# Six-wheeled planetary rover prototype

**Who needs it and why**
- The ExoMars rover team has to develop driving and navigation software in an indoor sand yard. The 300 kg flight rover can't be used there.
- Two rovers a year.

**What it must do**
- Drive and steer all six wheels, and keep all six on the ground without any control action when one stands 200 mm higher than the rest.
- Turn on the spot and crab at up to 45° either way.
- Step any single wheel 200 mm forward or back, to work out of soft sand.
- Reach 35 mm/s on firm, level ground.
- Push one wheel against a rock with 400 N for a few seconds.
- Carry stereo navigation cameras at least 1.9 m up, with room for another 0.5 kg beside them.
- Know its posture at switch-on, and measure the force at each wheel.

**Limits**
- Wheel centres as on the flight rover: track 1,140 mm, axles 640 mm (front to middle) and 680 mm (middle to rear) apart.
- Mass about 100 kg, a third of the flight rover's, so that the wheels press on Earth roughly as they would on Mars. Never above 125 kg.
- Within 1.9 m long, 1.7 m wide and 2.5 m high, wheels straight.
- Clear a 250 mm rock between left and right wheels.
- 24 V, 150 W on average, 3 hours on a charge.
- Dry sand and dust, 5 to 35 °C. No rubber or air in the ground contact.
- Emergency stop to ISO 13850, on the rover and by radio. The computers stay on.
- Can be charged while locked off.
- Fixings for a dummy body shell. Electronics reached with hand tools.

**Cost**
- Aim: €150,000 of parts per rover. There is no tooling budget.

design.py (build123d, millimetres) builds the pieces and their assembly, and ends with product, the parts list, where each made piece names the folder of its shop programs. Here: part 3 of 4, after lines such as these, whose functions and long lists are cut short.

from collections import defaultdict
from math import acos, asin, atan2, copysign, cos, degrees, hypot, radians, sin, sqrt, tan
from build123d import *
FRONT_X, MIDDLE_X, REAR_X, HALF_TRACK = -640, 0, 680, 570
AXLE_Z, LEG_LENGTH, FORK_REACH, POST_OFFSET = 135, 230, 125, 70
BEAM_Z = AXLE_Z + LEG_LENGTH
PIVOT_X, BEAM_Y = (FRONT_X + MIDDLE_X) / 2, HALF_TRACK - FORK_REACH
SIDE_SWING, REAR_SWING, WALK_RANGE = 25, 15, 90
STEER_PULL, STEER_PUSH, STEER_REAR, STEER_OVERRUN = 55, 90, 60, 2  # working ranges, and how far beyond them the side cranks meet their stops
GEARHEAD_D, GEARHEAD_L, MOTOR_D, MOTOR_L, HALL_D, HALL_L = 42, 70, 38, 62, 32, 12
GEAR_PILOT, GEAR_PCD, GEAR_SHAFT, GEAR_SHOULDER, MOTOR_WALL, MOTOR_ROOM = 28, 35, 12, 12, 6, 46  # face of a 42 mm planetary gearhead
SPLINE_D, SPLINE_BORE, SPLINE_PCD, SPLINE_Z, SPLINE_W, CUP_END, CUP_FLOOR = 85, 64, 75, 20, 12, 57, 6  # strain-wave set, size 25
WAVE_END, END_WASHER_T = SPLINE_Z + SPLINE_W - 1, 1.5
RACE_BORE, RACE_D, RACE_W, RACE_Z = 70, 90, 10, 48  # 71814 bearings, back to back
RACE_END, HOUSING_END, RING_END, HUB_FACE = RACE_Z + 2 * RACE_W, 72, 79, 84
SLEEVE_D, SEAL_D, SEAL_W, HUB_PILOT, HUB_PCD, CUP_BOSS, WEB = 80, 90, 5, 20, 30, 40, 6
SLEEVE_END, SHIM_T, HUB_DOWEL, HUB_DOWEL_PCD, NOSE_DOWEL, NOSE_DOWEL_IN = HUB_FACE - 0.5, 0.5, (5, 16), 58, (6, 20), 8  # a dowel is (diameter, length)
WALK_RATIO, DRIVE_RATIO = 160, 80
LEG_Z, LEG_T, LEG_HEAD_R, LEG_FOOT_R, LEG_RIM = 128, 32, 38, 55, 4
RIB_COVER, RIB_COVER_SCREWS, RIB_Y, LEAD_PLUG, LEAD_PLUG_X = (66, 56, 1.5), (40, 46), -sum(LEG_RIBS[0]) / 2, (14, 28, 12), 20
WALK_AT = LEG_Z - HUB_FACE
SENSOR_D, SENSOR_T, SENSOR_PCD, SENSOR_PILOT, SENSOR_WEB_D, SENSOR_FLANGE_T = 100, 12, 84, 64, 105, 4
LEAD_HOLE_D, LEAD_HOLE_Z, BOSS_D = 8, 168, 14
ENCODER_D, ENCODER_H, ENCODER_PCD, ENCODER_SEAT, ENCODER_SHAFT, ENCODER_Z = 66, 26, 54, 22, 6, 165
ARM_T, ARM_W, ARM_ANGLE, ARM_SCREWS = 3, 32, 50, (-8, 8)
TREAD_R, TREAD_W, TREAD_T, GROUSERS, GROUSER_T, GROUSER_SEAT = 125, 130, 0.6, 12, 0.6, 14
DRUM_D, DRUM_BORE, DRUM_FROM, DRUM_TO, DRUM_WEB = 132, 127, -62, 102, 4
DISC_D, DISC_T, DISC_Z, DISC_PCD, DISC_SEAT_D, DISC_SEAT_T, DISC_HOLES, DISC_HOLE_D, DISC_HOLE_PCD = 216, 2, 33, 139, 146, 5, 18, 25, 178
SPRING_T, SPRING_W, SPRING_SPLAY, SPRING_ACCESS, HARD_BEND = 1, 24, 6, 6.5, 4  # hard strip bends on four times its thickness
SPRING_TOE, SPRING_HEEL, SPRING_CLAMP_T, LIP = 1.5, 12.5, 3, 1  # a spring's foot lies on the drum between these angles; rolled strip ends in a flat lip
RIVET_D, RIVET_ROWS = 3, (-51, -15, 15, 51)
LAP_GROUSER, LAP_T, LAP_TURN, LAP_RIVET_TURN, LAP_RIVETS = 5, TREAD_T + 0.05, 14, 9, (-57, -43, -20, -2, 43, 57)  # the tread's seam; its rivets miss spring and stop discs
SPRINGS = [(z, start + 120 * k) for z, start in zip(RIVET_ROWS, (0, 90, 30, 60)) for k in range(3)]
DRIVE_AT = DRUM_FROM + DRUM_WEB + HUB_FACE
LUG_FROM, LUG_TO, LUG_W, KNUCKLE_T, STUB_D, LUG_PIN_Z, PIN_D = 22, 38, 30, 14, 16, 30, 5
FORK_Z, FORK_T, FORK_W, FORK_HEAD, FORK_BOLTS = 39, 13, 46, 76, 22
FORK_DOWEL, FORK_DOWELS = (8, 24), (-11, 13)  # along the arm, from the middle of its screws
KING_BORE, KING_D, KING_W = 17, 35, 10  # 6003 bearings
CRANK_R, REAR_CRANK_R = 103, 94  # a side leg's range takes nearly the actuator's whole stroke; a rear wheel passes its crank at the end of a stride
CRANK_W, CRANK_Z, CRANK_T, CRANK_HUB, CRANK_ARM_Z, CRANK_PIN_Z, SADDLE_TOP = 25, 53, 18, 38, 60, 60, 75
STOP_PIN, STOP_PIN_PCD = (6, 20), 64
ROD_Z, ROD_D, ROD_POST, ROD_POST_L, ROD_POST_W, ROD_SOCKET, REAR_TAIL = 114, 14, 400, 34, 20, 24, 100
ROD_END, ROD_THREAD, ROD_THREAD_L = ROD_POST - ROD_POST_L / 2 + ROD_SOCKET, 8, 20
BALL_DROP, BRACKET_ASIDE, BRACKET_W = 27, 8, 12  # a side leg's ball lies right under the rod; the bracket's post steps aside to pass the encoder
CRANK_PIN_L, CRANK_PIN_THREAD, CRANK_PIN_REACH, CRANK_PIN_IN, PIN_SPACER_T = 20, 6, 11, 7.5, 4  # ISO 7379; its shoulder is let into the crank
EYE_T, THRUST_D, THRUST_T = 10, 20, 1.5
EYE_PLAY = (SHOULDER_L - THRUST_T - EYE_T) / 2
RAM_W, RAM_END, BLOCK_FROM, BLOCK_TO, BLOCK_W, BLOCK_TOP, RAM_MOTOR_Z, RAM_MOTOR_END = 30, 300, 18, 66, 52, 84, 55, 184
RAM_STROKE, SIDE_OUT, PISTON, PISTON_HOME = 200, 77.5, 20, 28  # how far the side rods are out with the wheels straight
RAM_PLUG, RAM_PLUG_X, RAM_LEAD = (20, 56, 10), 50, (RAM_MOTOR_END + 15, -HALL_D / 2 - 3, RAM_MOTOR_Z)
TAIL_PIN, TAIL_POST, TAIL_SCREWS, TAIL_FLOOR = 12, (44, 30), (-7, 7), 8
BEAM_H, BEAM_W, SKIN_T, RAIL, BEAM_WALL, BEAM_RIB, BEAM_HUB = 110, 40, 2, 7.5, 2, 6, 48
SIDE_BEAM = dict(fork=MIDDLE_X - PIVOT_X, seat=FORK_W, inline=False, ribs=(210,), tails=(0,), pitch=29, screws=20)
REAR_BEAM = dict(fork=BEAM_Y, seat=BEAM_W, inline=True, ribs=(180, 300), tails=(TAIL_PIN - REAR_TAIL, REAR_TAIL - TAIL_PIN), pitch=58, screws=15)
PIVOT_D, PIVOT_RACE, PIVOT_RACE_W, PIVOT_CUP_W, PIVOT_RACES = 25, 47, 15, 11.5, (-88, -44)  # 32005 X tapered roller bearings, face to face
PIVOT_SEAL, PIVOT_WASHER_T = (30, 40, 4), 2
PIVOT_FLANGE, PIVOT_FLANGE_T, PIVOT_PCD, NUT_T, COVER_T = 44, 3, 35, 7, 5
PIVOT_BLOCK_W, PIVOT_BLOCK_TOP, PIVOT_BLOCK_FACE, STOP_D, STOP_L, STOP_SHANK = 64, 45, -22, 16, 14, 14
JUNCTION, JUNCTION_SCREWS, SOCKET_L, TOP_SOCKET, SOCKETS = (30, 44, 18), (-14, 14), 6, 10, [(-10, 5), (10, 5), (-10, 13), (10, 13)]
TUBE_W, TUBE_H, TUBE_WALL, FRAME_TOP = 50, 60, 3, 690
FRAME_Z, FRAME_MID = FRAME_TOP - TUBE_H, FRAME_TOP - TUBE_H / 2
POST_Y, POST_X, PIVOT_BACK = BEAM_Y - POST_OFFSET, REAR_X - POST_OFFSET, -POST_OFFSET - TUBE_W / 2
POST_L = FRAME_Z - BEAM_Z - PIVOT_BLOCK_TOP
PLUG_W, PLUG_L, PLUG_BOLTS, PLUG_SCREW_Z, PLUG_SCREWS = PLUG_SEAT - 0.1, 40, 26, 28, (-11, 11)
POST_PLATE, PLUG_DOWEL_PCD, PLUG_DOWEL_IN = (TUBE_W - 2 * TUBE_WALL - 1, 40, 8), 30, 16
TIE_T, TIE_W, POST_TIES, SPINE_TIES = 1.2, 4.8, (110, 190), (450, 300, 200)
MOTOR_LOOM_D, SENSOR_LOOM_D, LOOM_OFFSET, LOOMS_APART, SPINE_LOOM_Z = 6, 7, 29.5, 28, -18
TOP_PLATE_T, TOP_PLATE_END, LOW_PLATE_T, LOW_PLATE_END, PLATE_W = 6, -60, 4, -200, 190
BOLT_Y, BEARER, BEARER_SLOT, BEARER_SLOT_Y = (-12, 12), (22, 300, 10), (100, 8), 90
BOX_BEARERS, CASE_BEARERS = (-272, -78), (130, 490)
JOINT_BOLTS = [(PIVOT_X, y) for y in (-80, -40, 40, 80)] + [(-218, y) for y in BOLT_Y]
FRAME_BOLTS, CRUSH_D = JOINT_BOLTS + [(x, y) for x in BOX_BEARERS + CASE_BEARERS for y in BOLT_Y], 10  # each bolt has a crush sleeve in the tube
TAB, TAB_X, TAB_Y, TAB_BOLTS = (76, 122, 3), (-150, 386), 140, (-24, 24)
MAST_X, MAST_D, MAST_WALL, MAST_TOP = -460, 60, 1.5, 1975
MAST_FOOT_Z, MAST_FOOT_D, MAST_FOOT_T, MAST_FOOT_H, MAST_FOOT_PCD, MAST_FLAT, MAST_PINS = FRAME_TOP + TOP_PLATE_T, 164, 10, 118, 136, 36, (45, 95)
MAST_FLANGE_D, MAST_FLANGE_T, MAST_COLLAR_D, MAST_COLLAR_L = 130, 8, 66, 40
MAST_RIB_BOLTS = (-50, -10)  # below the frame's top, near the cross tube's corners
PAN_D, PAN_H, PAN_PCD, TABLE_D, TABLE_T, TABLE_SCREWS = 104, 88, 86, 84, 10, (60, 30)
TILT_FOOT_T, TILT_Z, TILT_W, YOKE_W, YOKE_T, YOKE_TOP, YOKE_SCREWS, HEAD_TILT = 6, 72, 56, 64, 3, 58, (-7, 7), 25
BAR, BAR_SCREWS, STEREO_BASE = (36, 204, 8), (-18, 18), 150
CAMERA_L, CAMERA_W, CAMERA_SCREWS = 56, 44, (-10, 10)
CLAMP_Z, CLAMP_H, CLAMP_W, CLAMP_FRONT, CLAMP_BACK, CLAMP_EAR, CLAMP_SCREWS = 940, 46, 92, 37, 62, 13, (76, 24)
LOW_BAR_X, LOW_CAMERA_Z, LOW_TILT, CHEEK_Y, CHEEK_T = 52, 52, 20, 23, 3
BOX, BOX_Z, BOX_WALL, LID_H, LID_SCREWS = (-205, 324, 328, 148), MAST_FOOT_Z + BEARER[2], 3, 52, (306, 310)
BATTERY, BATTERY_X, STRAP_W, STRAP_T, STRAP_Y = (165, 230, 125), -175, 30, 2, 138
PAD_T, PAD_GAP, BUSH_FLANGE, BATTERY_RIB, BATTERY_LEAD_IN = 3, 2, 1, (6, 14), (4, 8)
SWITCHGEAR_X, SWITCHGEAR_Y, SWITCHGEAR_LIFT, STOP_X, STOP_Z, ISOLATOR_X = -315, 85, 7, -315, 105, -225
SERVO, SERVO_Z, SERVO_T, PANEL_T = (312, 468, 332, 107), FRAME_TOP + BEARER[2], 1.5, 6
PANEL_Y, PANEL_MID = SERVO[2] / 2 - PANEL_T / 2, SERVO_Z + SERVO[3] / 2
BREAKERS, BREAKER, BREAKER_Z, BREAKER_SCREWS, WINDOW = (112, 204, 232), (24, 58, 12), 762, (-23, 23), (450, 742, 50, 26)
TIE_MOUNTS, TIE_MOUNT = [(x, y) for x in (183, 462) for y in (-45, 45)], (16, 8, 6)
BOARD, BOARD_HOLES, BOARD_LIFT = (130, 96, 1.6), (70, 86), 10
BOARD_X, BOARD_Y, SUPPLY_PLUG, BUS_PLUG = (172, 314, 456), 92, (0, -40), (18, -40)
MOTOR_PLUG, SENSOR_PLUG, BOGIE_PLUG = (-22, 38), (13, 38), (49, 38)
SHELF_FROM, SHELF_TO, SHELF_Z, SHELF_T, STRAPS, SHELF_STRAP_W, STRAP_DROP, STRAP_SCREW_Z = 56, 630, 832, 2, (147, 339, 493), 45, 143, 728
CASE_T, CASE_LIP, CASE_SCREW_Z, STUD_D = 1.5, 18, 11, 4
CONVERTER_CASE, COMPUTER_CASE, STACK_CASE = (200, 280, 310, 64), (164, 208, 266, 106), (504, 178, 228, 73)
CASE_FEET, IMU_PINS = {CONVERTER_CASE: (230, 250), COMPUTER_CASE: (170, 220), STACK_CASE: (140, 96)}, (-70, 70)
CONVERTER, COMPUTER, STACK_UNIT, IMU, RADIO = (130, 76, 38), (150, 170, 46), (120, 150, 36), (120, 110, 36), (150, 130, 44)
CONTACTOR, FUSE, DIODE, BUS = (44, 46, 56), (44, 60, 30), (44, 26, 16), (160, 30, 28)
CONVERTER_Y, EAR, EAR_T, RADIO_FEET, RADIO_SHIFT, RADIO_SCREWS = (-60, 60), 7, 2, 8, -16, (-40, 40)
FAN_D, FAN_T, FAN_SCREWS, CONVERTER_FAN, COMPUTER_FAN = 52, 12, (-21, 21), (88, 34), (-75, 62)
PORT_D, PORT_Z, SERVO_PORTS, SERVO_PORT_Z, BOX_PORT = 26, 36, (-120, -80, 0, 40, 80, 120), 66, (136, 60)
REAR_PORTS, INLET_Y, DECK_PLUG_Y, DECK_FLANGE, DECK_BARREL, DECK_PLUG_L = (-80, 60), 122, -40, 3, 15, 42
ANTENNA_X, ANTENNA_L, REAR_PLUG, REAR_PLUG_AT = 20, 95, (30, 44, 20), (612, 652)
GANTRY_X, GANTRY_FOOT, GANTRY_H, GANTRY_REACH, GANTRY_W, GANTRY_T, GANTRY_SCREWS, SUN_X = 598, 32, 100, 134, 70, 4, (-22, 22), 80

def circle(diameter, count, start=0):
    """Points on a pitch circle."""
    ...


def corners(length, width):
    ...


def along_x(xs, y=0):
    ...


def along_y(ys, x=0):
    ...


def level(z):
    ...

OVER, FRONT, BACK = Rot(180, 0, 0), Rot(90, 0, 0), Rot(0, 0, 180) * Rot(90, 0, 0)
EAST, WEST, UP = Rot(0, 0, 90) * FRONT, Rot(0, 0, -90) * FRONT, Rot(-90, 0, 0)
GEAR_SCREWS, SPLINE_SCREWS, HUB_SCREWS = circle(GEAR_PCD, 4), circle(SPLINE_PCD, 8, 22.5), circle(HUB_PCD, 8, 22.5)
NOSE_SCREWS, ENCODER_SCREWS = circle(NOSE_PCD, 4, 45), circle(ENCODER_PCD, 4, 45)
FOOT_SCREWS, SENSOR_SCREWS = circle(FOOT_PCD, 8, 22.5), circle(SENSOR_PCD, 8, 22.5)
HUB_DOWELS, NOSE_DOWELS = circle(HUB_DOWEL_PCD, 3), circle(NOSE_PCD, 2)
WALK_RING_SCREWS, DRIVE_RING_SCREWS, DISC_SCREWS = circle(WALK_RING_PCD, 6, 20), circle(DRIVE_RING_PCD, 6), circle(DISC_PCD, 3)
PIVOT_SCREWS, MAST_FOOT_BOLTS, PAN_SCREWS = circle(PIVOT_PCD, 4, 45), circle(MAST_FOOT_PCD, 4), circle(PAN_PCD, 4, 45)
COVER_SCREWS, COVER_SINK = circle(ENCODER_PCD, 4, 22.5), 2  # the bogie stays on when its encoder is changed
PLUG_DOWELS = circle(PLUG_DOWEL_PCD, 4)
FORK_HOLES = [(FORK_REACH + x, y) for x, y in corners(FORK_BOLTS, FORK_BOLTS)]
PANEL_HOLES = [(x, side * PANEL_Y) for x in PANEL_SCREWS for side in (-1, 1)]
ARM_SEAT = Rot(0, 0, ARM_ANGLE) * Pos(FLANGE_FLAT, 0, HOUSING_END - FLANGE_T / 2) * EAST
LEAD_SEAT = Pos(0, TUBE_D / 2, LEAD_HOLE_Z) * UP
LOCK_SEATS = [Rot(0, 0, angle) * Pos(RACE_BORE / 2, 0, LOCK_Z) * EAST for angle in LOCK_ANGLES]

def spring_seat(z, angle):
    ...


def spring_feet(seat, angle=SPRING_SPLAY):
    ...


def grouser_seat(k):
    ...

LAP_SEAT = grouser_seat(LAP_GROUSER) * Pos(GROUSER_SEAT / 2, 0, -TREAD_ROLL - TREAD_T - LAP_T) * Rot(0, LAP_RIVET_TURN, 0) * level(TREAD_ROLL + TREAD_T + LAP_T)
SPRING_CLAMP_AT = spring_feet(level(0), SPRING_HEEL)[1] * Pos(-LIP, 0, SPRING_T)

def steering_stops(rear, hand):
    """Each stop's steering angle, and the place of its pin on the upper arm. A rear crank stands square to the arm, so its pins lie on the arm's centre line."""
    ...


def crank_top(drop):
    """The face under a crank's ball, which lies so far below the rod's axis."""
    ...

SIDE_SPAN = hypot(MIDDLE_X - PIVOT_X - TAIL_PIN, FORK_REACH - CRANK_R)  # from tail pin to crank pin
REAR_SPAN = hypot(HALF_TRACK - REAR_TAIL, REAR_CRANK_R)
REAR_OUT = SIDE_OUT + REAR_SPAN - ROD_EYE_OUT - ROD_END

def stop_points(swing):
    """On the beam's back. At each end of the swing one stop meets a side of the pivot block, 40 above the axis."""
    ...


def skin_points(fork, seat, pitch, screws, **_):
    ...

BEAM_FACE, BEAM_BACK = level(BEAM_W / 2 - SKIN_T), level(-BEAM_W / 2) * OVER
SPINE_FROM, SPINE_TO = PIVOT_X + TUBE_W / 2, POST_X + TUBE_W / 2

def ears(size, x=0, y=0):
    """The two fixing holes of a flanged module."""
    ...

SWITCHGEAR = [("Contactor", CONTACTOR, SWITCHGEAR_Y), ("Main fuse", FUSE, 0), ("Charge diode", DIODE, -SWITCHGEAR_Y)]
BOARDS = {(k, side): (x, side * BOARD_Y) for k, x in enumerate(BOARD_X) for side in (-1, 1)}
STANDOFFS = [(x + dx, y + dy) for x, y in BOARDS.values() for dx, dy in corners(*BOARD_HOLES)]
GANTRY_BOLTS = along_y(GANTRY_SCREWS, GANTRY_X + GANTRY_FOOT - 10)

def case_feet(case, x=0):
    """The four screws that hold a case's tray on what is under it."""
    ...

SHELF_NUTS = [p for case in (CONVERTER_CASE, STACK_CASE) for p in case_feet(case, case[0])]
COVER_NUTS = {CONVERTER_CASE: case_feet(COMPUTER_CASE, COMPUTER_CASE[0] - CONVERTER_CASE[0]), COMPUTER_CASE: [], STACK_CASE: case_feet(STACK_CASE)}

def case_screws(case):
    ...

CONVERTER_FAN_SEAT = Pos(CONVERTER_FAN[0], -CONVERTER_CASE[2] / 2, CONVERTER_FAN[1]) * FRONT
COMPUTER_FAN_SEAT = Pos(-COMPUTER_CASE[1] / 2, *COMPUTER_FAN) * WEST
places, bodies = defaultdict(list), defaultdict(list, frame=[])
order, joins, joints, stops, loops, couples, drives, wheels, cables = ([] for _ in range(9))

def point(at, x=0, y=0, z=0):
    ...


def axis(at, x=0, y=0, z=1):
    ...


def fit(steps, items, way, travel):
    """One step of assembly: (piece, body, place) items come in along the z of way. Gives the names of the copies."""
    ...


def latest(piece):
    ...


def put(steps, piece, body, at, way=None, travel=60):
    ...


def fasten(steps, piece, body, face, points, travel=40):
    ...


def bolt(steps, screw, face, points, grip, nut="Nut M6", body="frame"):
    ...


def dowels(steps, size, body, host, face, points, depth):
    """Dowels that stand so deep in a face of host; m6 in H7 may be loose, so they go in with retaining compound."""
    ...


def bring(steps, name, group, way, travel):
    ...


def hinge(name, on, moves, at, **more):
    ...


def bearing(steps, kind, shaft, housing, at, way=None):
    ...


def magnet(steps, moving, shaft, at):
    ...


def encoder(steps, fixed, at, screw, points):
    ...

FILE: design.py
def cable(diameter, finish, *runs):
    """A smooth cable; each run is (body, frame, points in that frame)."""
    spots = [(body, Vector(point(at, *p))) for body, at, points in runs for p in points]
    chords = [b - a for (_, a), (_, b) in zip(spots, spots[1:])]
    ways = [(a / a.dot(a) + b / b.dot(b)).normalized() for a, b in zip(chords[:1] + chords, chords + chords[-1:])]
    cables.append({"d": diameter, "finish": finish, "through": [[body, list(p), list(way)] for (body, p), way in zip(spots, ways)]})


def actuator(kind, joint, fixed, moving, at, ratio, ring_screw, ring_points, **rating):
    """Gearmotor, strain-wave set and output bearings in a housing: a closed unit, built and run in before it meets leg or wheel."""
    steps, rotor = [], joint + " input"
    put(steps, kind + " housing", fixed, at)
    motor = fit(steps, [(kind + " gearhead", fixed, at), (kind + " gearhead shaft", rotor, at), (kind + " motor", fixed, at), (kind + " motor encoder", fixed, at)], at * OVER, 130)
    fasten(steps, "Screw M4x12", fixed, at * level(MOTOR_WALL), GEAR_SCREWS, 80)
    put(steps, kind + " circular spline", fixed, at, travel=70)
    fasten(steps, "Screw M4x20", fixed, at * level(SPLINE_Z + SPLINE_W), SPLINE_SCREWS, 70)
    wave = put(steps, kind + " wave generator", rotor, at, travel=70)
    put(steps, "End washer", rotor, at * level(WAVE_END))
    put(steps, "Screw M4x12", rotor, at * level(WAVE_END + END_WASHER_T))
    output = []
    hub = put(output, "Output hub", moving, at)
    cup = put(output, kind + " flexspline", moving, at, at * OVER)
    fasten(output, "Screw M6x16", moving, at * level(CUP_END - CUP_FLOOR) * OVER, HUB_SCREWS, 50)
    dowels(output, HUB_DOWEL, moving, hub, at * level(HUB_FACE), HUB_DOWELS, HUB_DOWEL[1] - DRUM_WEB)
    bring(steps, joint + " output", output, at, 70)
    for k in range(2):
        joins.append([bearing(steps, "Output", moving, fixed, at * level(RACE_Z + k * RACE_W))[0], hub, "press"])
    put(steps, "Seal sleeve", moving, at)
    for seat in LOCK_SEATS:
        put(steps, "Set screw", moving, at * seat, travel=35)
    put(steps, "Race shim", fixed, at * level(RACE_END))
    ring = put(steps, kind + " ring", fixed, at)
    fasten(steps, ring_screw, fixed, at * level(RING_END), ring_points)
    joins.append([put(steps, "Lip seal", fixed, at), ring, "press"])
    hinge(rotor, fixed, rotor, at)
    couples.append({"follows": rotor, "drive": joint, "ratio": -ratio, "between": [wave, cup], "unit": True})
    drives.append({"joint": joint, "by": motor[:2], "brake": True, **rating})
    return steps


def wheel(name, at):
    steps, rim = [], []
    put(steps, "Wheel drum", name, at)
    for face in (at * level(DISC_Z), at * level(-DISC_Z) * OVER):
        put(steps, "Stop disc", name, face, travel=90)
        fasten(steps, "Button screw M3x6", name, face * level(DISC_T), DISC_SCREWS, 20)
    for z, angle in SPRINGS:
        seat, loop = at * spring_seat(z, angle), []
        spring = put(loop, "Wheel spring", name, seat)
        put(loop, "Spring clamp", name, seat * SPRING_CLAMP_AT, at, 30)
        bring(steps, spring.lower(), loop, seat, 60)
        for foot in spring_feet(seat):
            put(steps, "Button screw M3x12", name, foot * level(SPRING_T + SPRING_CLAMP_T), travel=70)
            put(steps, "Nut M3", name, foot * level((DRUM_BORE - DRUM_D) / 2 - 0.06) * OVER, travel=10)
    put(steps, "Tread", name, at, at * OVER, 150)
    fasten(steps, "Lap rivet", name, at * LAP_SEAT, along_y(LAP_RIVETS), 10)
    for k in range(GROUSERS):
        seat = at * grouser_seat(k)
        rim.append(put(steps, "Grouser", name, seat, travel=10))
        sizes = [("Spring" if (z, 360 * k / GROUSERS) in SPRINGS else "Grouser") + " lap" * (k == LAP_GROUSER) + " rivet" for z in RIVET_ROWS]
        fit(steps, [(size, name, seat * Pos(0, z, GROUSER_T)) for size, z in zip(sizes, RIVET_ROWS)], seat, 10)
    wheels.append([name.replace("wheel", "drive"), *rim])
    return steps

def leg(name, at, top, stub):
    """Knuckle, walking actuator, leg, drive and wheel. top: upright on the steering axis, its x along the crank."""
    knuckle, limb, hub = (f"{name} {link}" for link in ("knuckle", "leg", "wheel"))
    axle = at * Pos(0, -LEG_LENGTH)
    walk_at, drive_at = at * level(WALK_AT), axle * level(DRIVE_AT) * OVER
    hinge(name + " walk", knuckle, limb, walk_at, range=[-WALK_RANGE, WALK_RANGE])
    hinge(name + " drive", limb, hub, drive_at)
    # 6,200 rpm through 156:1 and 160:1 gives 1.5 deg/s, and through 26:1 and 80:1 gives 18 deg/s or 42 mm/s; the bridges' current limits set the peak torques.
    steps = actuator("Walking", name + " walk", knuckle, limb, walk_at, WALK_RATIO, "Button screw M4x12", WALK_RING_SCREWS, rated=67, peak=168, speed=1.5)
    foot = actuator("Drive", name + " drive", limb, hub, drive_at, DRIVE_RATIO, "Screw M3x12", DRIVE_RING_SCREWS, rated=63, peak=87, speed=18)
    yoke = []
    lugs = put(yoke, "Knuckle", knuckle, at)
    upright = at * UP * Rot(0, 0, 90)
    for piece, place in ((stub, top), ("Lower stub", upright * OVER)):
        joins.append([put(yoke, piece, knuckle, place), lugs, "glue"])
    for pin in fasten(yoke, "Spring pin 5x30", knuckle, at * Pos(-LUG_W / 2, 0) * EAST, along_x((-LUG_PIN_Z, LUG_PIN_Z))):
        joins.append([pin, lugs, "press"])
    dowels(steps, NOSE_DOWEL, knuckle, latest("Walking housing"), walk_at * OVER, NOSE_DOWELS, NOSE_DOWEL_IN)
    bring(steps, knuckle, yoke, at * OVER, 150)
    fasten(steps, "Screw M5x25", knuckle, at * level(WALK_AT - KNUCKLE_T) * OVER, NOSE_SCREWS)

    tube = put(foot, "Motor tube", limb, axle, travel=80)
    joins.append([tube, latest("Drive housing"), "press"])
    fit(foot, [("Force sensor", limb, axle), ("Force sensor flange", limb, axle)], axle, 80)
    fasten(foot, "Screw M4x10", limb, axle * level(LEG_Z - SENSOR_T + SENSOR_FLANGE_T), FOOT_SCREWS)
    shank, plate, rib = [], [], at * Pos(0, RIB_Y, LEG_Z)
    strut = put(shank, "Leg", limb, at)
    clinch(plate, "Clinch nut M3", put(plate, "Rib cover", limb, rib * OVER), rib * OVER * level(RIB_COVER[2]), corners(*RIB_COVER_SCREWS), limb)
    bring(shank, name + " rib cover", plate, rib * OVER, 20)
    fasten(shank, "Screw M3x10", limb, rib * level(WEB), corners(*RIB_COVER_SCREWS))
    joins.append([put(shank, "Lead plug", limb, rib * Pos(LEAD_PLUG_X, 0, LEG_T)), strut, "glue"])
    bring(foot, name + " shank", shank, at, 80)
    fasten(foot, "Screw M5x16", limb, axle * level(LEG_Z + WEB), SENSOR_SCREWS)
    grommet(tube, axle * LEAD_SEAT, "Lead grommet", foot, limb)
    joins.append([put(foot, "Motor cap", limb, axle), tube, "press"])
    bring(foot, hub, wheel(hub, axle), axle * OVER, 180)
    fasten(foot, "Button screw M6x16", hub, axle * level(DRUM_FROM) * OVER, HUB_SCREWS, 50)
    bring(steps, limb, foot, at, 20)
    fasten(steps, "Button screw M6x16", limb, at * level(LEG_Z + WEB), HUB_SCREWS, 70)

    face, stay = at * level(ENCODER_Z), []
    magnet(steps, limb, strut, face)
    joins.append([put(stay, piece, knuckle, face * Rot(0, 0, ARM_ANGLE), face * OVER) for piece in ("Encoder arm", "Encoder bush")] + ["press"])
    bring(steps, name + " encoder arm", stay, face, 60)
    fasten(steps, "Button screw M4x10", knuckle, walk_at * ARM_SEAT * level(ARM_T), along_x(ARM_SCREWS))
    encoder(steps, knuckle, face * Rot(0, 0, ARM_ANGLE - 45), "Screw M3x25", ENCODER_SCREWS)
    return steps


def corner(steps, name, bogie, x, side, tail):
    """A leg in its fork, with the crank and the linear actuator that steer it. tail: (x, y) of the actuator's tail pin."""
    rear, king, knuckle, ram, rod = x == REAR_X, Pos(x, side * HALF_TRACK, BEAM_Z), name + " knuckle", name + " actuator", name + " rod"
    fork = king * Rot(0, 0, -90 * side)
    top, radius = (king, REAR_CRANK_R) if rear else (fork, CRANK_R)
    reach = Vector(point(top, radius)[:2]) - Vector(tail)
    hand = copysign(1, Vector(axis(top, 1, 0, 0)).cross(reach).Z)  # +1 if a push of the rod steers to the left
    span, out, drop = (REAR_SPAN, REAR_OUT, 0) if rear else (SIDE_SPAN, SIDE_OUT, BALL_DROP)
    along = Pos(*tail, BEAM_Z + ROD_Z) * Rot(0, 0, degrees(atan2(reach.Y, reach.X)))
    hinge(name + " steer", bogie, knuckle, king, range=[-STEER_REAR, STEER_REAR] if rear else sorted([-hand * STEER_PULL, hand * STEER_PUSH]))

    def arm(piece, seat):
        dowels(steps, FORK_DOWEL, bogie, latest("Rear beam" if rear else "Side beam"), seat * Pos(FORK_REACH, 0), along_x(FORK_DOWELS), FORK_T)
        copy = put(steps, piece, bogie, seat)
        fasten(steps, "Screw M6x25", bogie, seat * level(FORK_T), FORK_HOLES)
        return copy
    arm("Lower arm", fork * OVER * level(FORK_Z))
    lower = bearing(steps, "King", knuckle, bogie, king * level(-FORK_Z - KING_W))
    at, stub = king * (BACK if side > 0 else FRONT), "Rear stub" if rear else "Upper stub"
    bring(steps, name + " corner", leg(name, at, top, stub), king, 13)
    upper = bearing(steps, "King", knuckle, bogie, king * level(FORK_Z))
    joins.extend([[lower[0], latest("Lower stub"), "press"], [upper[0], latest(stub), "press"]])
    deck, ends = arm("Upper arm", fork * level(FORK_Z)), steering_stops(rear, hand)

    # Crank, ball and actuator are joined aside, and lowered onto stub and tail post together.
    link, eye, slid, ball, pad = [], [], along * Pos(out - SIDE_OUT, 0), along * Pos(span, 0, -drop), top * Pos(radius, 0, crank_top(drop))
    parts = [("Steering actuator", ram, along), ("Steering rod", rod, slid), *((piece, ram, along) for piece in ("Steering adapter", "Steering motor", "Steering motor encoder"))]
    parts.append(("Steering plug", ram, along * Pos(RAM_PLUG_X, -BLOCK_W / 2, RAM_W / 2) * FRONT))
    crank = put(link, "Rear crank" if rear else "Crank", knuckle, top)
    put(link, "Pin spacer", knuckle, pad)
    if rear:
        fit(eye, [("Rod end", rod, ball), ("Rod end ball", knuckle, ball)], ball, 20)
        put(eye, "Thin nut M8", rod, slid * Pos(ROD_END, 0) * EAST, along * WEST)
        unit = fit(eye, parts, along * WEST, 40)
    else:
        bracket = put(eye, f"{'Left' if hand > 0 else 'Right'} rod bracket", rod, slid)
        joins.append([fit(eye, [("Crank ball ring", rod, ball), ("Crank ball", knuckle, ball)], ball * OVER, 20)[0], bracket, "press"])
    bring(link, name + " eye", eye, ball, 40)
    put(link, "Crank pin", knuckle, pad * level(-CRANK_PIN_IN))
    if not rear:
        unit = fit(link, parts, along * WEST, 130)
        put(link, "Button screw M8x20", rod, slid * Pos(ROD_POST + ROD_POST_L / 2, 0) * EAST)
    tail_seat = along * level(-EYE_T / 2 - EYE_PLAY - THRUST_T)
    put(steps, "Thrust washer", bogie, tail_seat, travel=20)
    bring(steps, ram, link, along, 60)
    put(steps, "Shoulder screw", bogie, tail_seat)
    joins.append([crank, latest(stub), "glue"])
    joins.append([put(steps, "Spring pin 5x24", knuckle, top * Pos(0, 12, CRANK_PIN_Z) * FRONT, top * (BACK if hand > 0 else FRONT), 26), crank, "press"])
    pins = dowels(steps, STOP_PIN, bogie, deck, fork * level(FORK_Z + FORK_T), [p for _, p in ends], FORK_T - 1)
    stops.extend({"joint": name + " steer", "at": round(end, 1), "between": [crank, pin]} for (end, _), pin in zip(ends, pins))
    put(steps, "Encoder saddle", bogie, top)
    magnet(steps, knuckle, latest(stub), top * level(SADDLE_TOP))
    encoder(steps, bogie, top * level(SADDLE_TOP) * Rot(0, 0, 180), "Screw M3x50", [ENCODER_SCREWS[0], ENCODER_SCREWS[3]])
    hinge(name + " swivel", bogie, ram, along)
    # The actuator's limit switches are set at the ends of the working range. The stop pins come next, well short of the dead centres.
    joints.append({"name": name + " stroke", "type": "slide", "on": ram, "moves": rod, "at": point(along, RAM_END), "axis": axis(along * EAST), "range": [-out, RAM_STROKE - out]})
    loops.append({"between": [rod, knuckle], "type": "ball", "at": point(ball), "axis": [0, 0, 1]})
    # The board limits the thrust to 960 N. Less the guides' friction that is 87 N m with the wheel straight and 25 or more at the ends; 12.5 mm/s is 7 deg/s.
    # The self-locking screw is the brake
    drives.append({"joint": name + " steer", "by": unit[:2], "rated": 49, "peak": 87, "speed": 7, "brake": True})
    leg_wiring(name, bogie, at, min(places["Junction"], key=lambda seat: (seat.position - king.position).length), along)


def bogie(name, at, kind, sizes, swing, legs):
    """A beam with two legs, and its pivot in the frame's post."""
    post = at * Pos(0, PIVOT_BLOCK_TOP, -POST_OFFSET) * UP
    stalk, steps = [], []
    put(stalk, "Post", "frame", post)
    plug = put(stalk, "Post plug", "frame", post * level(POST_L))
    dowels(stalk, FORK_DOWEL, "frame", plug, post * level(POST_L), PLUG_DOWELS, PLUG_DOWEL_IN)
    housing = put(stalk, "Pivot block", "frame", at, post * OVER)
    for z in (PLUG_SCREW_Z, POST_L - PLUG_SCREW_Z):
        bolt(stalk, "Button screw M6x60", post * Pos(0, -TUBE_W / 2, z) * FRONT, along_x(PLUG_SCREWS), TUBE_W)
    bring(order, name + " post", stalk, post * OVER, 40)
    put(order, "Post plate", "frame", post * level(POST_L + TUBE_WALL))
    fasten(order, "Screw M6x25", "frame", post * level(POST_L + TUBE_WALL + POST_PLATE[2]), corners(PLUG_BOLTS, PLUG_BOLTS), 80)

    hinge(name, "frame", name, at, range=[-swing, swing], holds_by="load")
    put(steps, kind + " beam", name, at)
    put(steps, kind + " skin", name, at * BEAM_FACE)
    fasten(steps, "Button screw M3x8", name, at * level(BEAM_W / 2), skin_points(**sizes))
    put(steps, "Pivot shaft", name, at, travel=130)
    fasten(steps, "Button screw M4x12", name, at * level(BEAM_W / 2 + PIVOT_FLANGE_T), PIVOT_SCREWS)
    put(steps, "Thrust ring", name, at, at * OVER, 90)
    pads = fasten(steps, "Bogie stop", name, at * BEAM_BACK, stop_points(swing))
    joins.extend([pad, latest(kind + " beam"), "press"] for pad in pads)
    stops.extend({"joint": name, "at": end, "between": [pad, housing]} for end, pad in zip((swing, -swing), pads))
    for hand in (-1, 1):
        seat = at * BEAM_BACK * Pos(hand * sizes["ribs"][-1], 0)
        put(steps, "Junction", name, seat)
        fasten(steps, "Screw M3x25", name, seat * level(JUNCTION[2]), along_y(JUNCTION_SCREWS))
    for x in sizes["tails"]:
        seat = at * Pos(x, BEAM_H / 2) * UP
        put(steps, "Tail post", name, seat)
        fasten(steps, "Screw M6x16", name, seat * level(TAIL_FLOOR), along_y(TAIL_SCREWS), 80)
    for label, x, side, tail in legs:
        corner(steps, label, name, x, side, tail)

    inward = at * OVER
    bearing(order, "Pivot", name, "frame", at * level(PIVOT_RACES[1] + PIVOT_RACE_W) * OVER)
    joins.append([put(order, "Pivot seal", "frame", at), housing, "press"])
    bring(order, name, steps, at, 100)
    put(order, "Pivot spacer", name, at, inward, 70)
    bearing(order, "Pivot", name, "frame", at * level(PIVOT_RACES[0]), inward)
    back = at * level(PIVOT_RACES[0]) * OVER
    put(order, "Pivot washer", name, back)
    put(order, "Lock nut", name, back * level(PIVOT_WASHER_T))
    put(order, "Pivot shim", "frame", back)
    put(order, "Pivot cover", "frame", at, inward)
    face = at * level(PIVOT_BACK - COVER_T) * OVER
    fasten(order, "Button screw M3x10", "frame", face * level(-COVER_SINK), COVER_SCREWS)
    magnet(order, name, latest("Pivot shaft"), face)
    encoder(order, "frame", face * Rot(0, 0, -90), "Screw M3x35", ENCODER_SCREWS)


def frame():
    put(order, "Cross tube", "frame", Pos(PIVOT_X, 0, FRAME_MID))
    root = Pos(SPINE_FROM, 0, FRAME_TOP) * EAST
    fasten(order, "Tab sleeve", "frame", root, along_y(MAST_RIB_BOLTS), TUBE_W)
    put(order, "Mast rib", "frame", Pos(MAST_X, 0, FRAME_TOP) * FRONT, WEST)
    fasten(order, "Screw M6x65", "frame", root, along_y(MAST_RIB_BOLTS), 70)
    put(order, "Spine", "frame", level(FRAME_MID), EAST)
    fasten(order, "Frame sleeve", "frame", level(FRAME_TOP), FRAME_BOLTS, TUBE_H)
    put(order, "Top plate", "frame", level(FRAME_TOP))
    put(order, "Bottom plate", "frame", level(FRAME_Z - LOW_PLATE_T), OVER)
    bolt(order, "Screw M6x80", level(MAST_FOOT_Z), JOINT_BOLTS, TOP_PLATE_T + TUBE_H + LOW_PLATE_T)
    tabs = [Pos(x, -TUBE_W / 2, FRAME_MID) * FRONT for x in TAB_X] + [Pos(SPINE_FROM, side * TAB_Y, FRAME_MID) * EAST for side in (-1, 1)]
    for face in tabs:
        fasten(order, "Tab sleeve", "frame", face, along_x(TAB_BOLTS), TUBE_W)
        put(order, "Hanging tab", "frame", face)
        bolt(order, "Button screw M6x60", face * level(TAB[2]), along_x(TAB_BOLTS), TAB[2] + TUBE_W)


def mount(piece, size, at):
    put(order, piece, "frame", at, travel=120)
    fasten(order, "Tapping screw 3.5x9.5", "frame", at * level(EAR_T), ears(size))


def clinch(steps, piece, sheet, face, points, body="frame"):
    """Self-clinching parts: a nut is pressed in from the side on which it stands, studs and pins from behind."""
    names = fit(steps, [(piece, body, face * Pos(*p)) for p in points], face if "nut" in piece else face * OVER, 20)
    joins.extend([name, sheet, "press"] for name in names)


def panel_mount(piece, nut, wall, thickness):
    put(order, piece, "frame", wall)
    put(order, nut, "frame", wall * level(-thickness) * OVER, travel=36)


def grommet(wall, at, piece="Grommet", steps=order, body="frame"):
    joins.append([put(steps, piece, body, at, travel=10), wall, "snap"])


def battery_box():
    middle, length, width, height = BOX
    floor = level(BOX_Z + BOX_WALL)
    fasten(order, "Bearer", "frame", level(MAST_FOOT_Z), along_x(BOX_BEARERS))
    box = put(order, "Battery box", "frame", Pos(middle, 0, BOX_Z))
    for x in BOX_BEARERS:
        fasten(order, "Floor bush", "frame", floor, along_y(BOLT_Y, x))
        screw, plate = ("Screw M6x95", LOW_PLATE_T) if x < LOW_PLATE_END else ("Screw M6x90", 0)
        bolt(order, screw, floor * level(BUSH_FLANGE), along_y(BOLT_Y, x), BUSH_FLANGE + BOX_Z + BOX_WALL - FRAME_Z + plate)
    put(order, "Battery", "frame", floor * Pos(BATTERY_X, 0), travel=160)
    strap = []
    joins.append([put(strap, piece, "frame", floor * Pos(BATTERY_X, 0), OVER) for piece in ("Battery strap", "Battery pad")] + ["glue"])
    bring(order, "padded strap", strap, floor, 160)
    fasten(order, "Floor bush", "frame", level(BOX_Z) * OVER, along_y((-STRAP_Y, STRAP_Y), BATTERY_X))
    bolt(order, "Screw M6x16", floor * level(STRAP_T), along_y((-STRAP_Y, STRAP_Y), BATTERY_X), STRAP_T + BOX_WALL + BUSH_FLANGE)
    for piece, size, y in SWITCHGEAR:
        mount(piece, size, floor * Pos(SWITCHGEAR_X, y, SWITCHGEAR_LIFT))
    for piece, nut, x in (("Stop button", "Stop button nut", STOP_X), ("Isolator", "Panel nut", ISOLATOR_X)):
        panel_mount(piece, nut, Pos(x, width / 2, BOX_Z + STOP_Z) * BACK, BOX_WALL)
    grommet(box, Pos(middle + length / 2, 0, BOX_Z) * EAST * Pos(*BOX_PORT), "Box grommet")
    lid = Pos(middle, 0, BOX_Z + height)
    put(order, "Battery lid", "frame", lid)
    fasten(order, "Tapping screw 3.5x13", "frame", lid * level(BOX_WALL), corners(*LID_SCREWS))


def board_seat(k, side):
    """A servo board; the edge with its supply terminal faces the middle of the case."""
    return Pos(*BOARDS[k, side], SERVO_Z + BOARD_LIFT) * Rot(0, 0, 90 - 90 * side)


DECK_SOCKET = Pos(SERVO[0] - SERVO[1] / 2, DECK_PLUG_Y, SERVO_Z + SERVO_PORT_Z) * WEST


def servo_case():
    middle, length, width, height = SERVO
    at, steps = Pos(middle, 0, SERVO_Z), []
    tray = put(steps, "Servo tray", "frame", at)
    clinch(steps, "Standoff", tray, level(SERVO_Z), STANDOFFS)
    near = Pos(middle, -width / 2, PANEL_MID) * FRONT
    panel = put(steps, "Near panel", "frame", near)
    put(steps, "Far panel", "frame", Pos(middle, width / 2, PANEL_MID) * BACK)
    fasten(steps, "Button screw M3x8", "frame", at * OVER, PANEL_HOLES)
    for x in BREAKERS:
        seat = Pos(x, -width / 2, BREAKER_Z) * FRONT
        put(steps, "Breaker", "frame", seat)
        fasten(steps, "Screw M3x16", "frame", seat * level(BREAKER[2]), along_y(BREAKER_SCREWS))
    face = near * Pos(-middle, 0)
    fit(steps, [("Tie mount", "frame", face * Pos(*p, -PANEL_T) * OVER) for p in TIE_MOUNTS], BACK, 10)
    fasten(steps, "Button screw M3x10", "frame", face, TIE_MOUNTS)
    joins.append([put(steps, "Window", "frame", Pos(WINDOW[0], 2 - width / 2, WINDOW[1]) * FRONT), panel, "glue"])
    fasten(order, "Bearer", "frame", level(FRAME_TOP), along_x(CASE_BEARERS))
    bring(order, "servo case", steps, at, 40)
    bolt(order, "Screw M6x80", level(SERVO_Z + SERVO_T), [(x, y) for x in CASE_BEARERS for y in BOLT_Y], SERVO_Z + SERVO_T - FRAME_Z)
    mount("Bus block", BUS, at * level(SERVO_T))
    for key in BOARDS:
        put(order, "Servo board", "frame", board_seat(*key), travel=110)
        fasten(order, "Button screw M3x6", "frame", board_seat(*key) * level(BOARD[2]), corners(*BOARD_HOLES))
    back = at * Pos(length / 2, 0, SERVO_PORT_Z) * EAST
    for seat in [at * Pos(-length / 2, y, SERVO_PORT_Z) * WEST for y in SERVO_PORTS] + [back * Pos(y, 0) for y in REAR_PORTS]:
        grommet(tray, seat)
    panel_mount("Supply inlet", "Supply inlet nut", back * Pos(INLET_Y, 0), SERVO_T)
    panel_mount("Deck socket", "Panel nut", DECK_SOCKET, SERVO_T)
    put(order, "Servo lid", "frame", at * level(height - SERVO_T))
    fasten(order, "Button screw M3x8", "frame", at * level(height), PANEL_HOLES)


def deck_case(deck, name, case, z, contents, fan=None, pins=()):
    """Each case has fixings of its own, all in steel nuts: with its four side screws out, a cover lifts off with whatever stands on it."""
    at, base, hood = Pos(case[0], 0, z), [], []
    tray = put(base, name + " tray", "frame", at)
    clinch(base, "Stud", tray, at, [p for _, size, y in contents for p in ears(size, 0, y)])
    for face in (FRONT, BACK):
        clinch(base, "Clinch nut M3", tray, at * face * level(2 * CASE_T - case[2] / 2), case_screws(case))
    bring(deck, tray.lower(), base, at, 40)
    fasten(deck, "Button screw M4x8", "frame", at * level(CASE_T), case_feet(case))
    for piece, size, y in contents:
        put(deck, piece, "frame", at * Pos(0, y, CASE_T), travel=120)
        fasten(deck, "Nut M4", "frame", at * Pos(0, y, CASE_T + EAR_T), ears(size))
    for face in [WEST] if case == STACK_CASE else [WEST, EAST]:
        grommet(tray, at * level(PORT_Z) * face * level(case[1] / 2), steps=deck)
    cover, roof = put(hood, name + " cover", "frame", at), at * level(case[3] - CASE_T)
    if COVER_NUTS[case]:
        clinch(hood, "Clinch nut M4", cover, roof * OVER, COVER_NUTS[case])
    if pins:
        clinch(hood, "Locating pin", cover, roof, along_x(pins))
    if len(hood) > 1:
        bring(deck, cover.lower(), hood, at, 120)
    else:
        deck.append({**hood[0], "travel": 120})
    for face in (FRONT, BACK):
        fasten(deck, "Button screw M3x6", "frame", at * face * level(case[2] / 2), case_screws(case))
    if fan:
        put(deck, "Fan", "frame", at * fan, travel=20)
        fasten(deck, "Tapping screw 2.9x16", "frame", at * fan * level(FAN_T), along_x(FAN_SCREWS), 20)
    return z + case[3]


COMPUTER_Z, STACK_TOP = SHELF_Z + CONVERTER_CASE[3], SHELF_Z + 2 * STACK_CASE[3]


def upper_deck():
    """It is built and wired aside, set over the closed servo case, and plugged in."""
    deck = []
    shelf = put(deck, "Shelf", "frame", level(SHELF_Z))
    clinch(deck, "Clinch nut M4", shelf, level(SHELF_Z - SHELF_T) * OVER, SHELF_NUTS)
    put(deck, "Rear gantry", "frame", Pos(GANTRY_X, 0, SHELF_Z))
    bolt(deck, "Screw M4x12", level(SHELF_Z + GANTRY_T), GANTRY_BOLTS, GANTRY_T + SHELF_T, "Nut M4")
    perch = Pos(GANTRY_X + SUN_X, 0, SHELF_Z + GANTRY_H)
    put(deck, "Sun sensor", "frame", perch)
    fasten(deck, "Button screw M4x10", "frame", perch * level(-GANTRY_T) * OVER, along_x(CAMERA_SCREWS))
    deck_case(deck, "Converter", CONVERTER_CASE, SHELF_Z, [("Converter", CONVERTER, y) for y in CONVERTER_Y], CONVERTER_FAN_SEAT)
    deck_case(deck, "Computer", COMPUTER_CASE, COMPUTER_Z, [("Navigation computer", COMPUTER, 0)], COMPUTER_FAN_SEAT)
    z = deck_case(deck, "Stack", STACK_CASE, SHELF_Z, [("Locomotion computer", STACK_UNIT, 0)])
    deck_case(deck, "Stack", STACK_CASE, z, [("Camera computer", STACK_UNIT, 0)], pins=IMU_PINS)
    top = Pos(STACK_CASE[0], 0, STACK_TOP)
    put(deck, "Inertial unit", "frame", top)
    fasten(deck, "Button screw M4x8", "frame", top * level(EAR_T), case_feet(STACK_CASE))
    seat = top * Pos(RADIO_SHIFT, 0, IMU[2])
    put(deck, "Radio", "frame", seat)
    fasten(deck, "Screw M4x12", "frame", seat * level(5), along_y(RADIO_SCREWS), 70)
    bring(order, "upper deck", deck, top, 150)
    for side, face in ((-1, FRONT), (1, BACK)):
        fit(order, [("Button screw M4x8", "frame", Pos(x, side * (SERVO[2] / 2 + SHELF_T), STRAP_SCREW_Z) * face) for x in STRAPS], face, 20)
    put(order, "Deck plug", "frame", DECK_SOCKET, travel=20)
    joins.append([put(order, "Rear plug", "frame", Pos(REAR_PLUG_AT[0], TUBE_W / 2, REAR_PLUG_AT[1]) * BACK), "Spine-1", "glue"])
    put(order, "Antenna", "frame", Pos(ANTENNA_X, 0, FRAME_Z) * OVER)


PAN_Z = MAST_TOP + MAST_FLANGE_T
NECK = Pos(MAST_X, 0, PAN_Z + PAN_H + TABLE_T)
HEAD = NECK * level(TILT_Z) * Rot(0, -HEAD_TILT, 0)
HEAD_CAMERAS = [HEAD * Pos(0, side * STEREO_BASE / 2, YOKE_TOP) * OVER for side in (-1, 1)]
LOW_BAR = Pos(MAST_X + LOW_BAR_X, 0, CLAMP_Z + CLAMP_H)
LOW_CAMERAS = [LOW_BAR * Pos(0, side * (STEREO_BASE / 2 - CHEEK_Y + CHEEK_T), BAR[2] + LOW_CAMERA_Z) * Rot(0, -LOW_TILT, 0) * Rot(-90 * side, 0, 0) for side in (-1, 1)]


def mast():
    foot, top = Pos(MAST_X, 0, MAST_FOOT_Z), Pos(MAST_X, 0, MAST_TOP)
    steps = []
    stand = put(steps, "Mast foot", "frame", foot)
    tube = put(steps, "Mast", "frame", foot * level(MAST_FOOT_T), travel=130)
    joins.append([tube, stand, "glue"])
    joins.extend([pin, stand, "press"] for pin in fasten(steps, "Spring pin 6x70", "frame", foot * WEST * level(-70 / 2), along_y(MAST_PINS), 80))
    bring(order, "mast", steps, foot, 40)
    fasten(order, "Screw M6x25", "frame", foot * level(MAST_FOOT_T), MAST_FOOT_BOLTS[::2], 27)
    bolt(order, "Screw M6x25", foot * level(MAST_FOOT_T), MAST_FOOT_BOLTS[1::2], MAST_FOOT_T + TOP_PLATE_T)

    collar = Pos(MAST_X, 0, CLAMP_Z)
    for piece, way in (("Clamp block", EAST), ("Clamp cap", WEST)):
        joins.append([put(order, piece, "frame", collar, way, 40), tube, "clamp"])
    fasten(order, "Screw M6x25", "frame", collar * Pos(1 - CLAMP_EAR, 0, CLAMP_H / 2) * WEST, corners(*CLAMP_SCREWS))
    put(order, "Camera bar", "frame", LOW_BAR)
    fasten(order, "Screw M4x16", "frame", LOW_BAR * level(BAR[2]), along_y(BAR_SCREWS))
    for side, camera in zip((-1, 1), LOW_CAMERAS):
        cheek = LOW_BAR * Pos(0, side * STEREO_BASE / 2, BAR[2]) * Rot(0, 0, 90 + 90 * side)
        put(order, "Camera cheek", "frame", cheek)
        bolt(order, "Screw M4x16", cheek * level(CHEEK_T), along_x(CAMERA_SCREWS), CHEEK_T + BAR[2], "Nut M4")
        put(order, "Camera", "frame", camera)
        fasten(order, "Button screw M4x10", "frame", camera * level(-CHEEK_T) * OVER, along_x(CAMERA_SCREWS), 15)
    joins.append([put(order, "Mast wrap", "frame", Pos(MAST_X, 0), travel=1000), tube, "glue"])

    base, steps = Pos(MAST_X, 0, PAN_Z), []
    flange = put(steps, "Mast flange", "frame", top)
    pan = fit(steps, [("Pan drive", "frame", base), ("Pan table", "neck", base)], base, 30)
    fasten(steps, "Screw M5x16", "frame", top * OVER, PAN_SCREWS, 60)
    bring(order, "mast top", steps, top, 60)
    joins.append([flange, tube, "glue"])
    joins.append([put(order, "Spring pin 6x65", "frame", top * level(-MAST_COLLAR_L / 2) * WEST * level(-65 / 2), travel=80), flange, "press"])
    tilt = fit(order, [("Tilt drive", "neck", NECK), ("Tilt shaft", "head", HEAD)], NECK, 30)
    fasten(order, "Screw M4x12", "neck", NECK * level(TILT_FOOT_T), corners(*TABLE_SCREWS))
    put(order, "Head yoke", "head", HEAD)
    for face in (FRONT, BACK):
        fasten(order, "Button screw M4x10", "head", HEAD * face * level(YOKE_W / 2 + YOKE_T), along_x(YOKE_SCREWS))
    put(order, "Head bar", "head", HEAD * level(YOKE_TOP))
    bolt(order, "Screw M4x16", HEAD * level(YOKE_TOP + BAR[2]), along_y(BAR_SCREWS), BAR[2] + YOKE_T, "Nut M4", "head")
    for camera in HEAD_CAMERAS:
        put(order, "Camera", "head", camera, travel=20)
        fasten(order, "Screw M4x16", "head", camera * level(-BAR[2]) * OVER, along_x(CAMERA_SCREWS))
    hinge("pan", "frame", "neck", NECK, range=[-160, 160])
    hinge("tilt", "neck", "head", HEAD * BACK, range=[HEAD_TILT - 60, HEAD_TILT + 30])
    # Their self-locking worms are the brakes
    drives.extend({"joint": joint, "by": unit, "rated": 3, "peak": 5, "speed": 45, "brake": True} for joint, unit in (("pan", pan), ("tilt", tilt)))


SIDES = {"left": -1, "right": 1}
BOGIES = {"left bogie": Pos(PIVOT_X, -BEAM_Y, BEAM_Z) * FRONT, "right bogie": Pos(PIVOT_X, BEAM_Y, BEAM_Z) * BACK, "rear bogie": Pos(REAR_X, 0, BEAM_Z) * EAST}


def build():
    frame()
    for label, side in SIDES.items():
        legs = [(f"{end} {label}", x, side, (PIVOT_X + copysign(TAIL_PIN, x - PIVOT_X), side * BEAM_Y)) for end, x in (("front", FRONT_X), ("middle", MIDDLE_X))]
        bogie(label + " bogie", BOGIES[label + " bogie"], "Side", SIDE_BEAM, SIDE_SWING, legs)
    bogie("rear bogie", BOGIES["rear bogie"], "Rear", REAR_BEAM, REAR_SWING, [("rear " + label, REAR_X, side, (REAR_X, side * REAR_TAIL)) for label, side in SIDES.items()])
    battery_box()
    servo_case()
    upper_deck()
    mast()
    wiring()


# Supply: battery 25.6 V 20 Ah > 40 A fuse, 70 mm from its terminal > isolator; with the isolator off, both rails are dead, whether the inlet is plugged in or not.
# Motor rail 24 V: isolator > contactor > bus block > three 15 A breakers, one for each bogie > two servo boards each > black returns to the bus block > battery.
# The main leads and the return are single 6 mm2 silicone cores, 6 mm across and good for 54 A; all drives and the logic together draw 32 A at most.
# Behind the breakers and the 15 A and 10 A fuses the cores are 2.5 mm2, 4 mm across and good for 30 A.
# A board has three bridges: drive limited to 2.1 A, steering to 1.6 A, walking to 0.49 A. Pan and tilt hang on the same rail, through a 5 A fuse in the bus block.
# Logic rail 12 V: isolator > 10 A fuse > a lead of its own > bus block > deck plug > two converters, 8 A each > computers, radio, inertial unit and fans.
# Bench inlet 30 V 10 A > a lead of its own > diode > 15 A fuse > the battery's side of the isolator. It charges a rover that is locked off, and its pins are never live.
# The stop button and the radio's stop contact lie in series with the contactor's coil, so they cut all twenty drives while the computers stay on.
# Two looms, with plugs and ports of their own, go from each servo board to its leg's junction: a red one with three twisted motor pairs of 0.5 mm2, and a screened one for the sensors.
# From there red leads feed the drive, walking and steering motors, with their Hall lines under a screen inside; the board filters and clamps these lines.
# White screened cables serve the walking encoder, the steering encoder and the load cell, each with fused 5 V and a terminated RS-485 pair of its own. The detent brakes need no supply.
# Bogie encoders go likewise to the nearest board; boards, pan and tilt share one RS-485 line from the locomotion computer, through deck plug and bus block.
# A switch on each of the six identical boards sets its address; three leave their bogie socket free. Radio stop and upward sensor reach the bus block through the rear plug.
# The mast loom takes four leads from the navigation computer to the cameras, and two from the bus block to the pan and tilt drives.
RED_WIRE, WHITE_WIRE, BLACK_WIRE, LOOM = "#8c2430 plastic", "#e8e0d0 plastic", "black rubber", "#6b5a48 plastic"
GROUND = level(0)

def leg_wiring(name, bogie, at, junction, along):
    """The six leads of a leg, in the leg's own frame; they end on the beam's junction."""
    knuckle, limb = name + " knuckle", name + " leg"
    hand = copysign(1, point(at.inverse() * junction)[0])
    lead_z, lead_end = LEG_Z + LEG_T + LEAD_PLUG[2] / 2, LEAD_PLUG[1] / 2
    cable(4, RED_WIRE, (limb, at, [(0, HALL_D / 2 - LEG_LENGTH, LEAD_HOLE_Z), (0, -190, LEAD_HOLE_Z), (16, -150, lead_z), (LEAD_PLUG_X, RIB_Y - lead_end, lead_z)]))
    climb = (limb, at, [(LEAD_PLUG_X, RIB_Y + lead_end, lead_z), (LEAD_PLUG_X, RIB_Y + lead_end + 12, lead_z + 1)])
    cell = (limb, at, [(35.4, 35.4 - LEG_LENGTH, 122), (58, 58 - LEG_LENGTH, 124)])
    plug = (knuckle, at, [(37, 3, 178), (66, 8, 178)])
    under = (bogie, at, [(110 * hand, 83, -40), (112 * hand, 80, -95), (116 * hand, 72, -138)])  # under a side actuator, between the sweeps of crank and wheel
    steer = (WHITE_WIRE, (bogie, at, [(0, 88, 37), (0, 90, 60), (35 * hand, 115, 65), (70 * hand, 185, 25), (100 * hand, 150, 5), (108 * hand, 98, -12)]), under)
    if bogie == "rear bogie":
        home, over = (bogie, at, [(58 * hand, 70, -150), (34 * hand, 70, -225)]), (bogie, at, [(70 * hand, 125, -20)])
        routes = [
            (RED_WIRE, climb, (knuckle, at, [(70, -42, 160), (108, -5, 120), (70, 66, 85), (0, 84, 75)]), over, home),
            (WHITE_WIRE, cell, (limb, at, [(62, -166, 165), (0, -172, 190), (-80, -135, 180)]), (knuckle, at, [(-136, -45, 155), (-100, 40, 140), (-30, 90, 110)]), over, home),
            (WHITE_WIRE, plug, (knuckle, at, [(118, 62, 140), (105, 135, 110), (40, 152, 70)]), over, home),
            (WHITE_WIRE, (bogie, at, [(37 * hand, 88, 0), (60 * hand, 90, 0), (78 * hand, 95, -50)]), home),
            (RED_WIRE, (knuckle, at, [(16 * hand, 0, -94), (42 * hand, 0, -94)]), (bogie, at, [(85 * hand, 25, -105)]), home),
        ]
    elif hand > 0:
        routes = [
            (RED_WIRE, climb, (knuckle, at, [(70, -42, 155), (90, 5, 105), (80, 50, 80)]), (bogie, at, [(102, 88, 5)]), under),
            (WHITE_WIRE, cell, (limb, at, [(70, -110, 120)]), (knuckle, at, [(82, 0, 100), (50, 66, 92), (20, 115, 80)]), (bogie, at, [(90, 165, 20), (108, 105, -10)]), under),
            (WHITE_WIRE, plug, (knuckle, at, [(80, 50, 145), (32, 112, 105)]), (bogie, at, [(104, 142, 25), (113, 96, -12)]), under),
            steer,
            (RED_WIRE, (knuckle, at, [(16, 0, -94), (42, 0, -90)]), (bogie, at, [(110, 15, -82), (124, 60, -88), under[2][-1]])),
        ]
    else:
        home = (bogie, at, [(165, -35, -75), (100, -55, -150), (0, -72, -166), (-85, -72, -158)])
        routes = [
            (RED_WIRE, climb, (knuckle, at, [(-55, -50, 168), (-88, 15, 125), (-50, 72, 85), (30, 68, 72), (85, 10, 30)]), home),
            (WHITE_WIRE, cell, (limb, at, [(88, -185, 130), (130, -222, 130), (195, -180, 125)]), (knuckle, at, [(225, -70, 70)]), home),
            (WHITE_WIRE, plug, (knuckle, at, [(70, 60, 185), (0, 110, 150), (10, 128, 85), (110, 112, 62)]), (bogie, at, [(185, 35, 25)]), home),
            steer,
            (RED_WIRE, (knuckle, at, [(16, 0, -94), (42, -4, -90), (75, -40, -50)]), (bogie, at, [(130, -38, -40)]), home),
        ]
    top = JUNCTION[2] + SOCKET_L
    for k, (finish, *legs) in enumerate(routes):
        end = -copysign(1, legs[-1][2][-1][1])  # the end of the junction that faces the lead
        plugs = [[(x, end * 47, z + 2), (x, end * (JUNCTION[1] / 2 + SOCKET_L), z)] for x, z in SOCKETS]
        plugs.append([(-TOP_SOCKET, end * 48, 32), (-TOP_SOCKET, end * 20, 54), (-TOP_SOCKET, 0, 40), (-TOP_SOCKET, 0, top)])
        cable(4, finish, *legs, (bogie, junction, plugs[k]))
    side = copysign(1, point(along.inverse() * junction * level(50))[1])
    x, y, (low, high) = RAM_PLUG_X, -(BLOCK_W + RAM_PLUG[2]) / 2, ((RAM_W + way * RAM_PLUG[1]) / 2 for way in (-1, 1))
    cap = [RAM_LEAD, (RAM_MOTOR_END + 8, y - 2, RAM_MOTOR_Z), (RAM_MOTOR_END - 20, y - 6, RAM_MOTOR_Z + 4)]
    cable(4, RED_WIRE, (name + " actuator", along, [*cap, (x + 35, y, high + 28), (x, y, high + 12), (x, y, high)]))
    cable(4, RED_WIRE, (name + " actuator", along, [(x, y, low), (x, y, low - 10), (x + 22, y + 8, low - 27)]),
          (bogie, along, [(x + 45, side * 42, low - 29)]), (bogie, junction, [(TOP_SOCKET, -30, 56), (TOP_SOCKET, 0, 42), (TOP_SOCKET, 0, top)]))


def onto_board(key, x, y):
    return "frame", board_seat(*key), [(x, y, 26), (x, y, BOARD[2])]


def looms():
    """From each junction and bogie encoder over the pivot, up the post and along the frame into the servo case; motor and sensor looms keep apart all the way."""
    port_z, front, back = SERVO_Z + SERVO_PORT_Z, SERVO[0] - SERVO[1] / 2, SERVO[0] + SERVO[1] / 2
    sensor_port, motor_port = SERVO_PORTS[-2:]

    def lay(side, lane, points):
        """Up to three cables share a way and a port, each in a lane of its own: outer, inner or upper."""
        across, up = circle(10, 3, -30)[-lane]
        return "frame", GROUND, [(x, side * (y + across), z + up) for x, y, z in points]

    def rise(port):
        return [(14, port, 712), (front - 50, port, port_z - 12), (front - 20, port, port_z), (front + 14, port, port_z)]

    def land(key, plug, *before):
        """Down onto a board's plug, through points given as (x from the plug, distance from the case's middle, z)."""
        x, y, z = point(board_seat(*key), *plug, BOARD[2])
        return "frame", GROUND, [*((x + a, key[1] * b, c) for a, b, c in before), (x, y, z + 18), (x, y, z)]
    for name, at in BOGIES.items():
        rear = name == "rear bogie"
        rib = (REAR_BEAM if rear else SIDE_BEAM)["ribs"][-1]
        for hand in (-1, 1):
            x, y, _ = point(at, hand * rib)
            side, k = round(copysign(1, y)), 2 if rear else int(x > PIVOT_X)

            def climb(out):
                shift = out * LOOMS_APART / 2
                beam_run = (name, at, [(hand * (rib - JUNCTION[0] / 2), shift, -29), (hand * (rib - 45), shift - 4, -33), (hand * 115, shift - 40, shift - 60)])
                return beam_run, ("frame", at, [(hand * 62, 10, shift - 72), *[(hand * LOOM_OFFSET, y, shift - POST_OFFSET) for y in (POST_TIES[0], sum(POST_TIES) / 2, POST_TIES[1])]])
            if rear:
                port = abs(REAR_PORTS[side > 0])
                spine = [(x, side * (LOOM_OFFSET + 4 * (x not in SPINE_TIES)), FRAME_MID + SPINE_LOOM_Z) for x in sorted((530, TAB_X[1] + 36, TAB_X[1] - 36, 250, *SPINE_TIES), reverse=True)]
                motor = [*climb(-1), ("frame", GROUND, [(582, side * 34, 610), *spine]), lay(side, k, [(110, 70, 645), (40, motor_port - 6, 660), *rise(motor_port)])]
                way, sensor = [(636, 46, 604), (646, 58, 680), (614, port, 748), (back + 26, port, port_z), (back - 14, port, port_z)], climb(1)
                inside = [[(-190, 143, 782), (-90, 143, 782), (-20, 136, 762)], [(22, 108, 758)], [(4, 104, 762)]]
            else:
                start = PIVOT_X + 54 * k - 27
                motor = [*climb(1), lay(side, k, [(start + 14 * k - 7, 368, 604), (start, 310, 618), (12 * k - 268, 235, 612 + 10 * k), (-205, 160, 668 + 8 * k), (-60, motor_port, 676), *rise(motor_port)])]
                way, sensor = [(start, 320, 592), (12 * k - 284, 215, 586 + 12 * k), (-205, 110, 656 + 9 * k), (-60, sensor_port, 676), *rise(sensor_port)], climb(-1)
                inside = [[(-130, 116, 752)] * k + [(-24, 126, 754)], [(-90, 74, 766)] * k + [(-20, 106, 756)], [(-70, 82, 772)] * k + [(-10, 106, 762)]]
            cable(MOTOR_LOOM_D, RED_WIRE, *motor, land((k, side), MOTOR_PLUG, *inside[0]))
            cable(SENSOR_LOOM_D, LOOM, *sensor, lay(side, k % 2, way), land((k, side), SENSOR_PLUG, *inside[1]))
            if hand > 0:
                cable(4, WHITE_WIRE, ("frame", at, [(0, 37, -113), (0, 60, -113), (30, 120, -108), (44, 190, -98)]), lay(side, 2, way), land((k, side), BOGIE_PLUG, *inside[2]))
    for key in BOARDS:
        x, y = SERVO[0] + (key[0] - 1) * 60, key[1] * BUS[1] / 2
        cable(4, BLACK_WIRE, ("frame", GROUND, [(x, y / 2, SERVO_Z + SERVO_T + BUS[2]), (x, y / 2, 752), ((x + BOARDS[key][0]) / 2, 2 * y, 775)]), onto_board(key, SUPPLY_PLUG[0] + 2.5, SUPPLY_PLUG[1]))
        breaker, second = (BREAKERS[2], key[1] > 0) if key[0] == 2 else (BREAKERS[key[1] > 0], key[0])
        start, (end, above, _) = breaker + 4.4 * second - 2.2, point(board_seat(*key), *SUPPLY_PLUG)
        feed = [(start, y, BREAKER_Z + 1.5) for y in (-SERVO[2] / 2, -145)] + [(start + (end - start) * k, -130 + (above + 130) * k, 778) for k in (0.2, 0.5, 0.9)]
        cable(4, RED_WIRE, ("frame", GROUND, feed), onto_board(key, SUPPLY_PLUG[0] - 2.5, SUPPLY_PLUG[1]))
        x += key[1] * 10
        cable(4, WHITE_WIRE, ("frame", GROUND, [(x, y / 2, SERVO_Z + SERVO_T + BUS[2]), (x, y / 2, 745), ((x + BOARDS[key][0]) / 2, 2 * y, 764)]), onto_board(key, *BUS_PLUG))
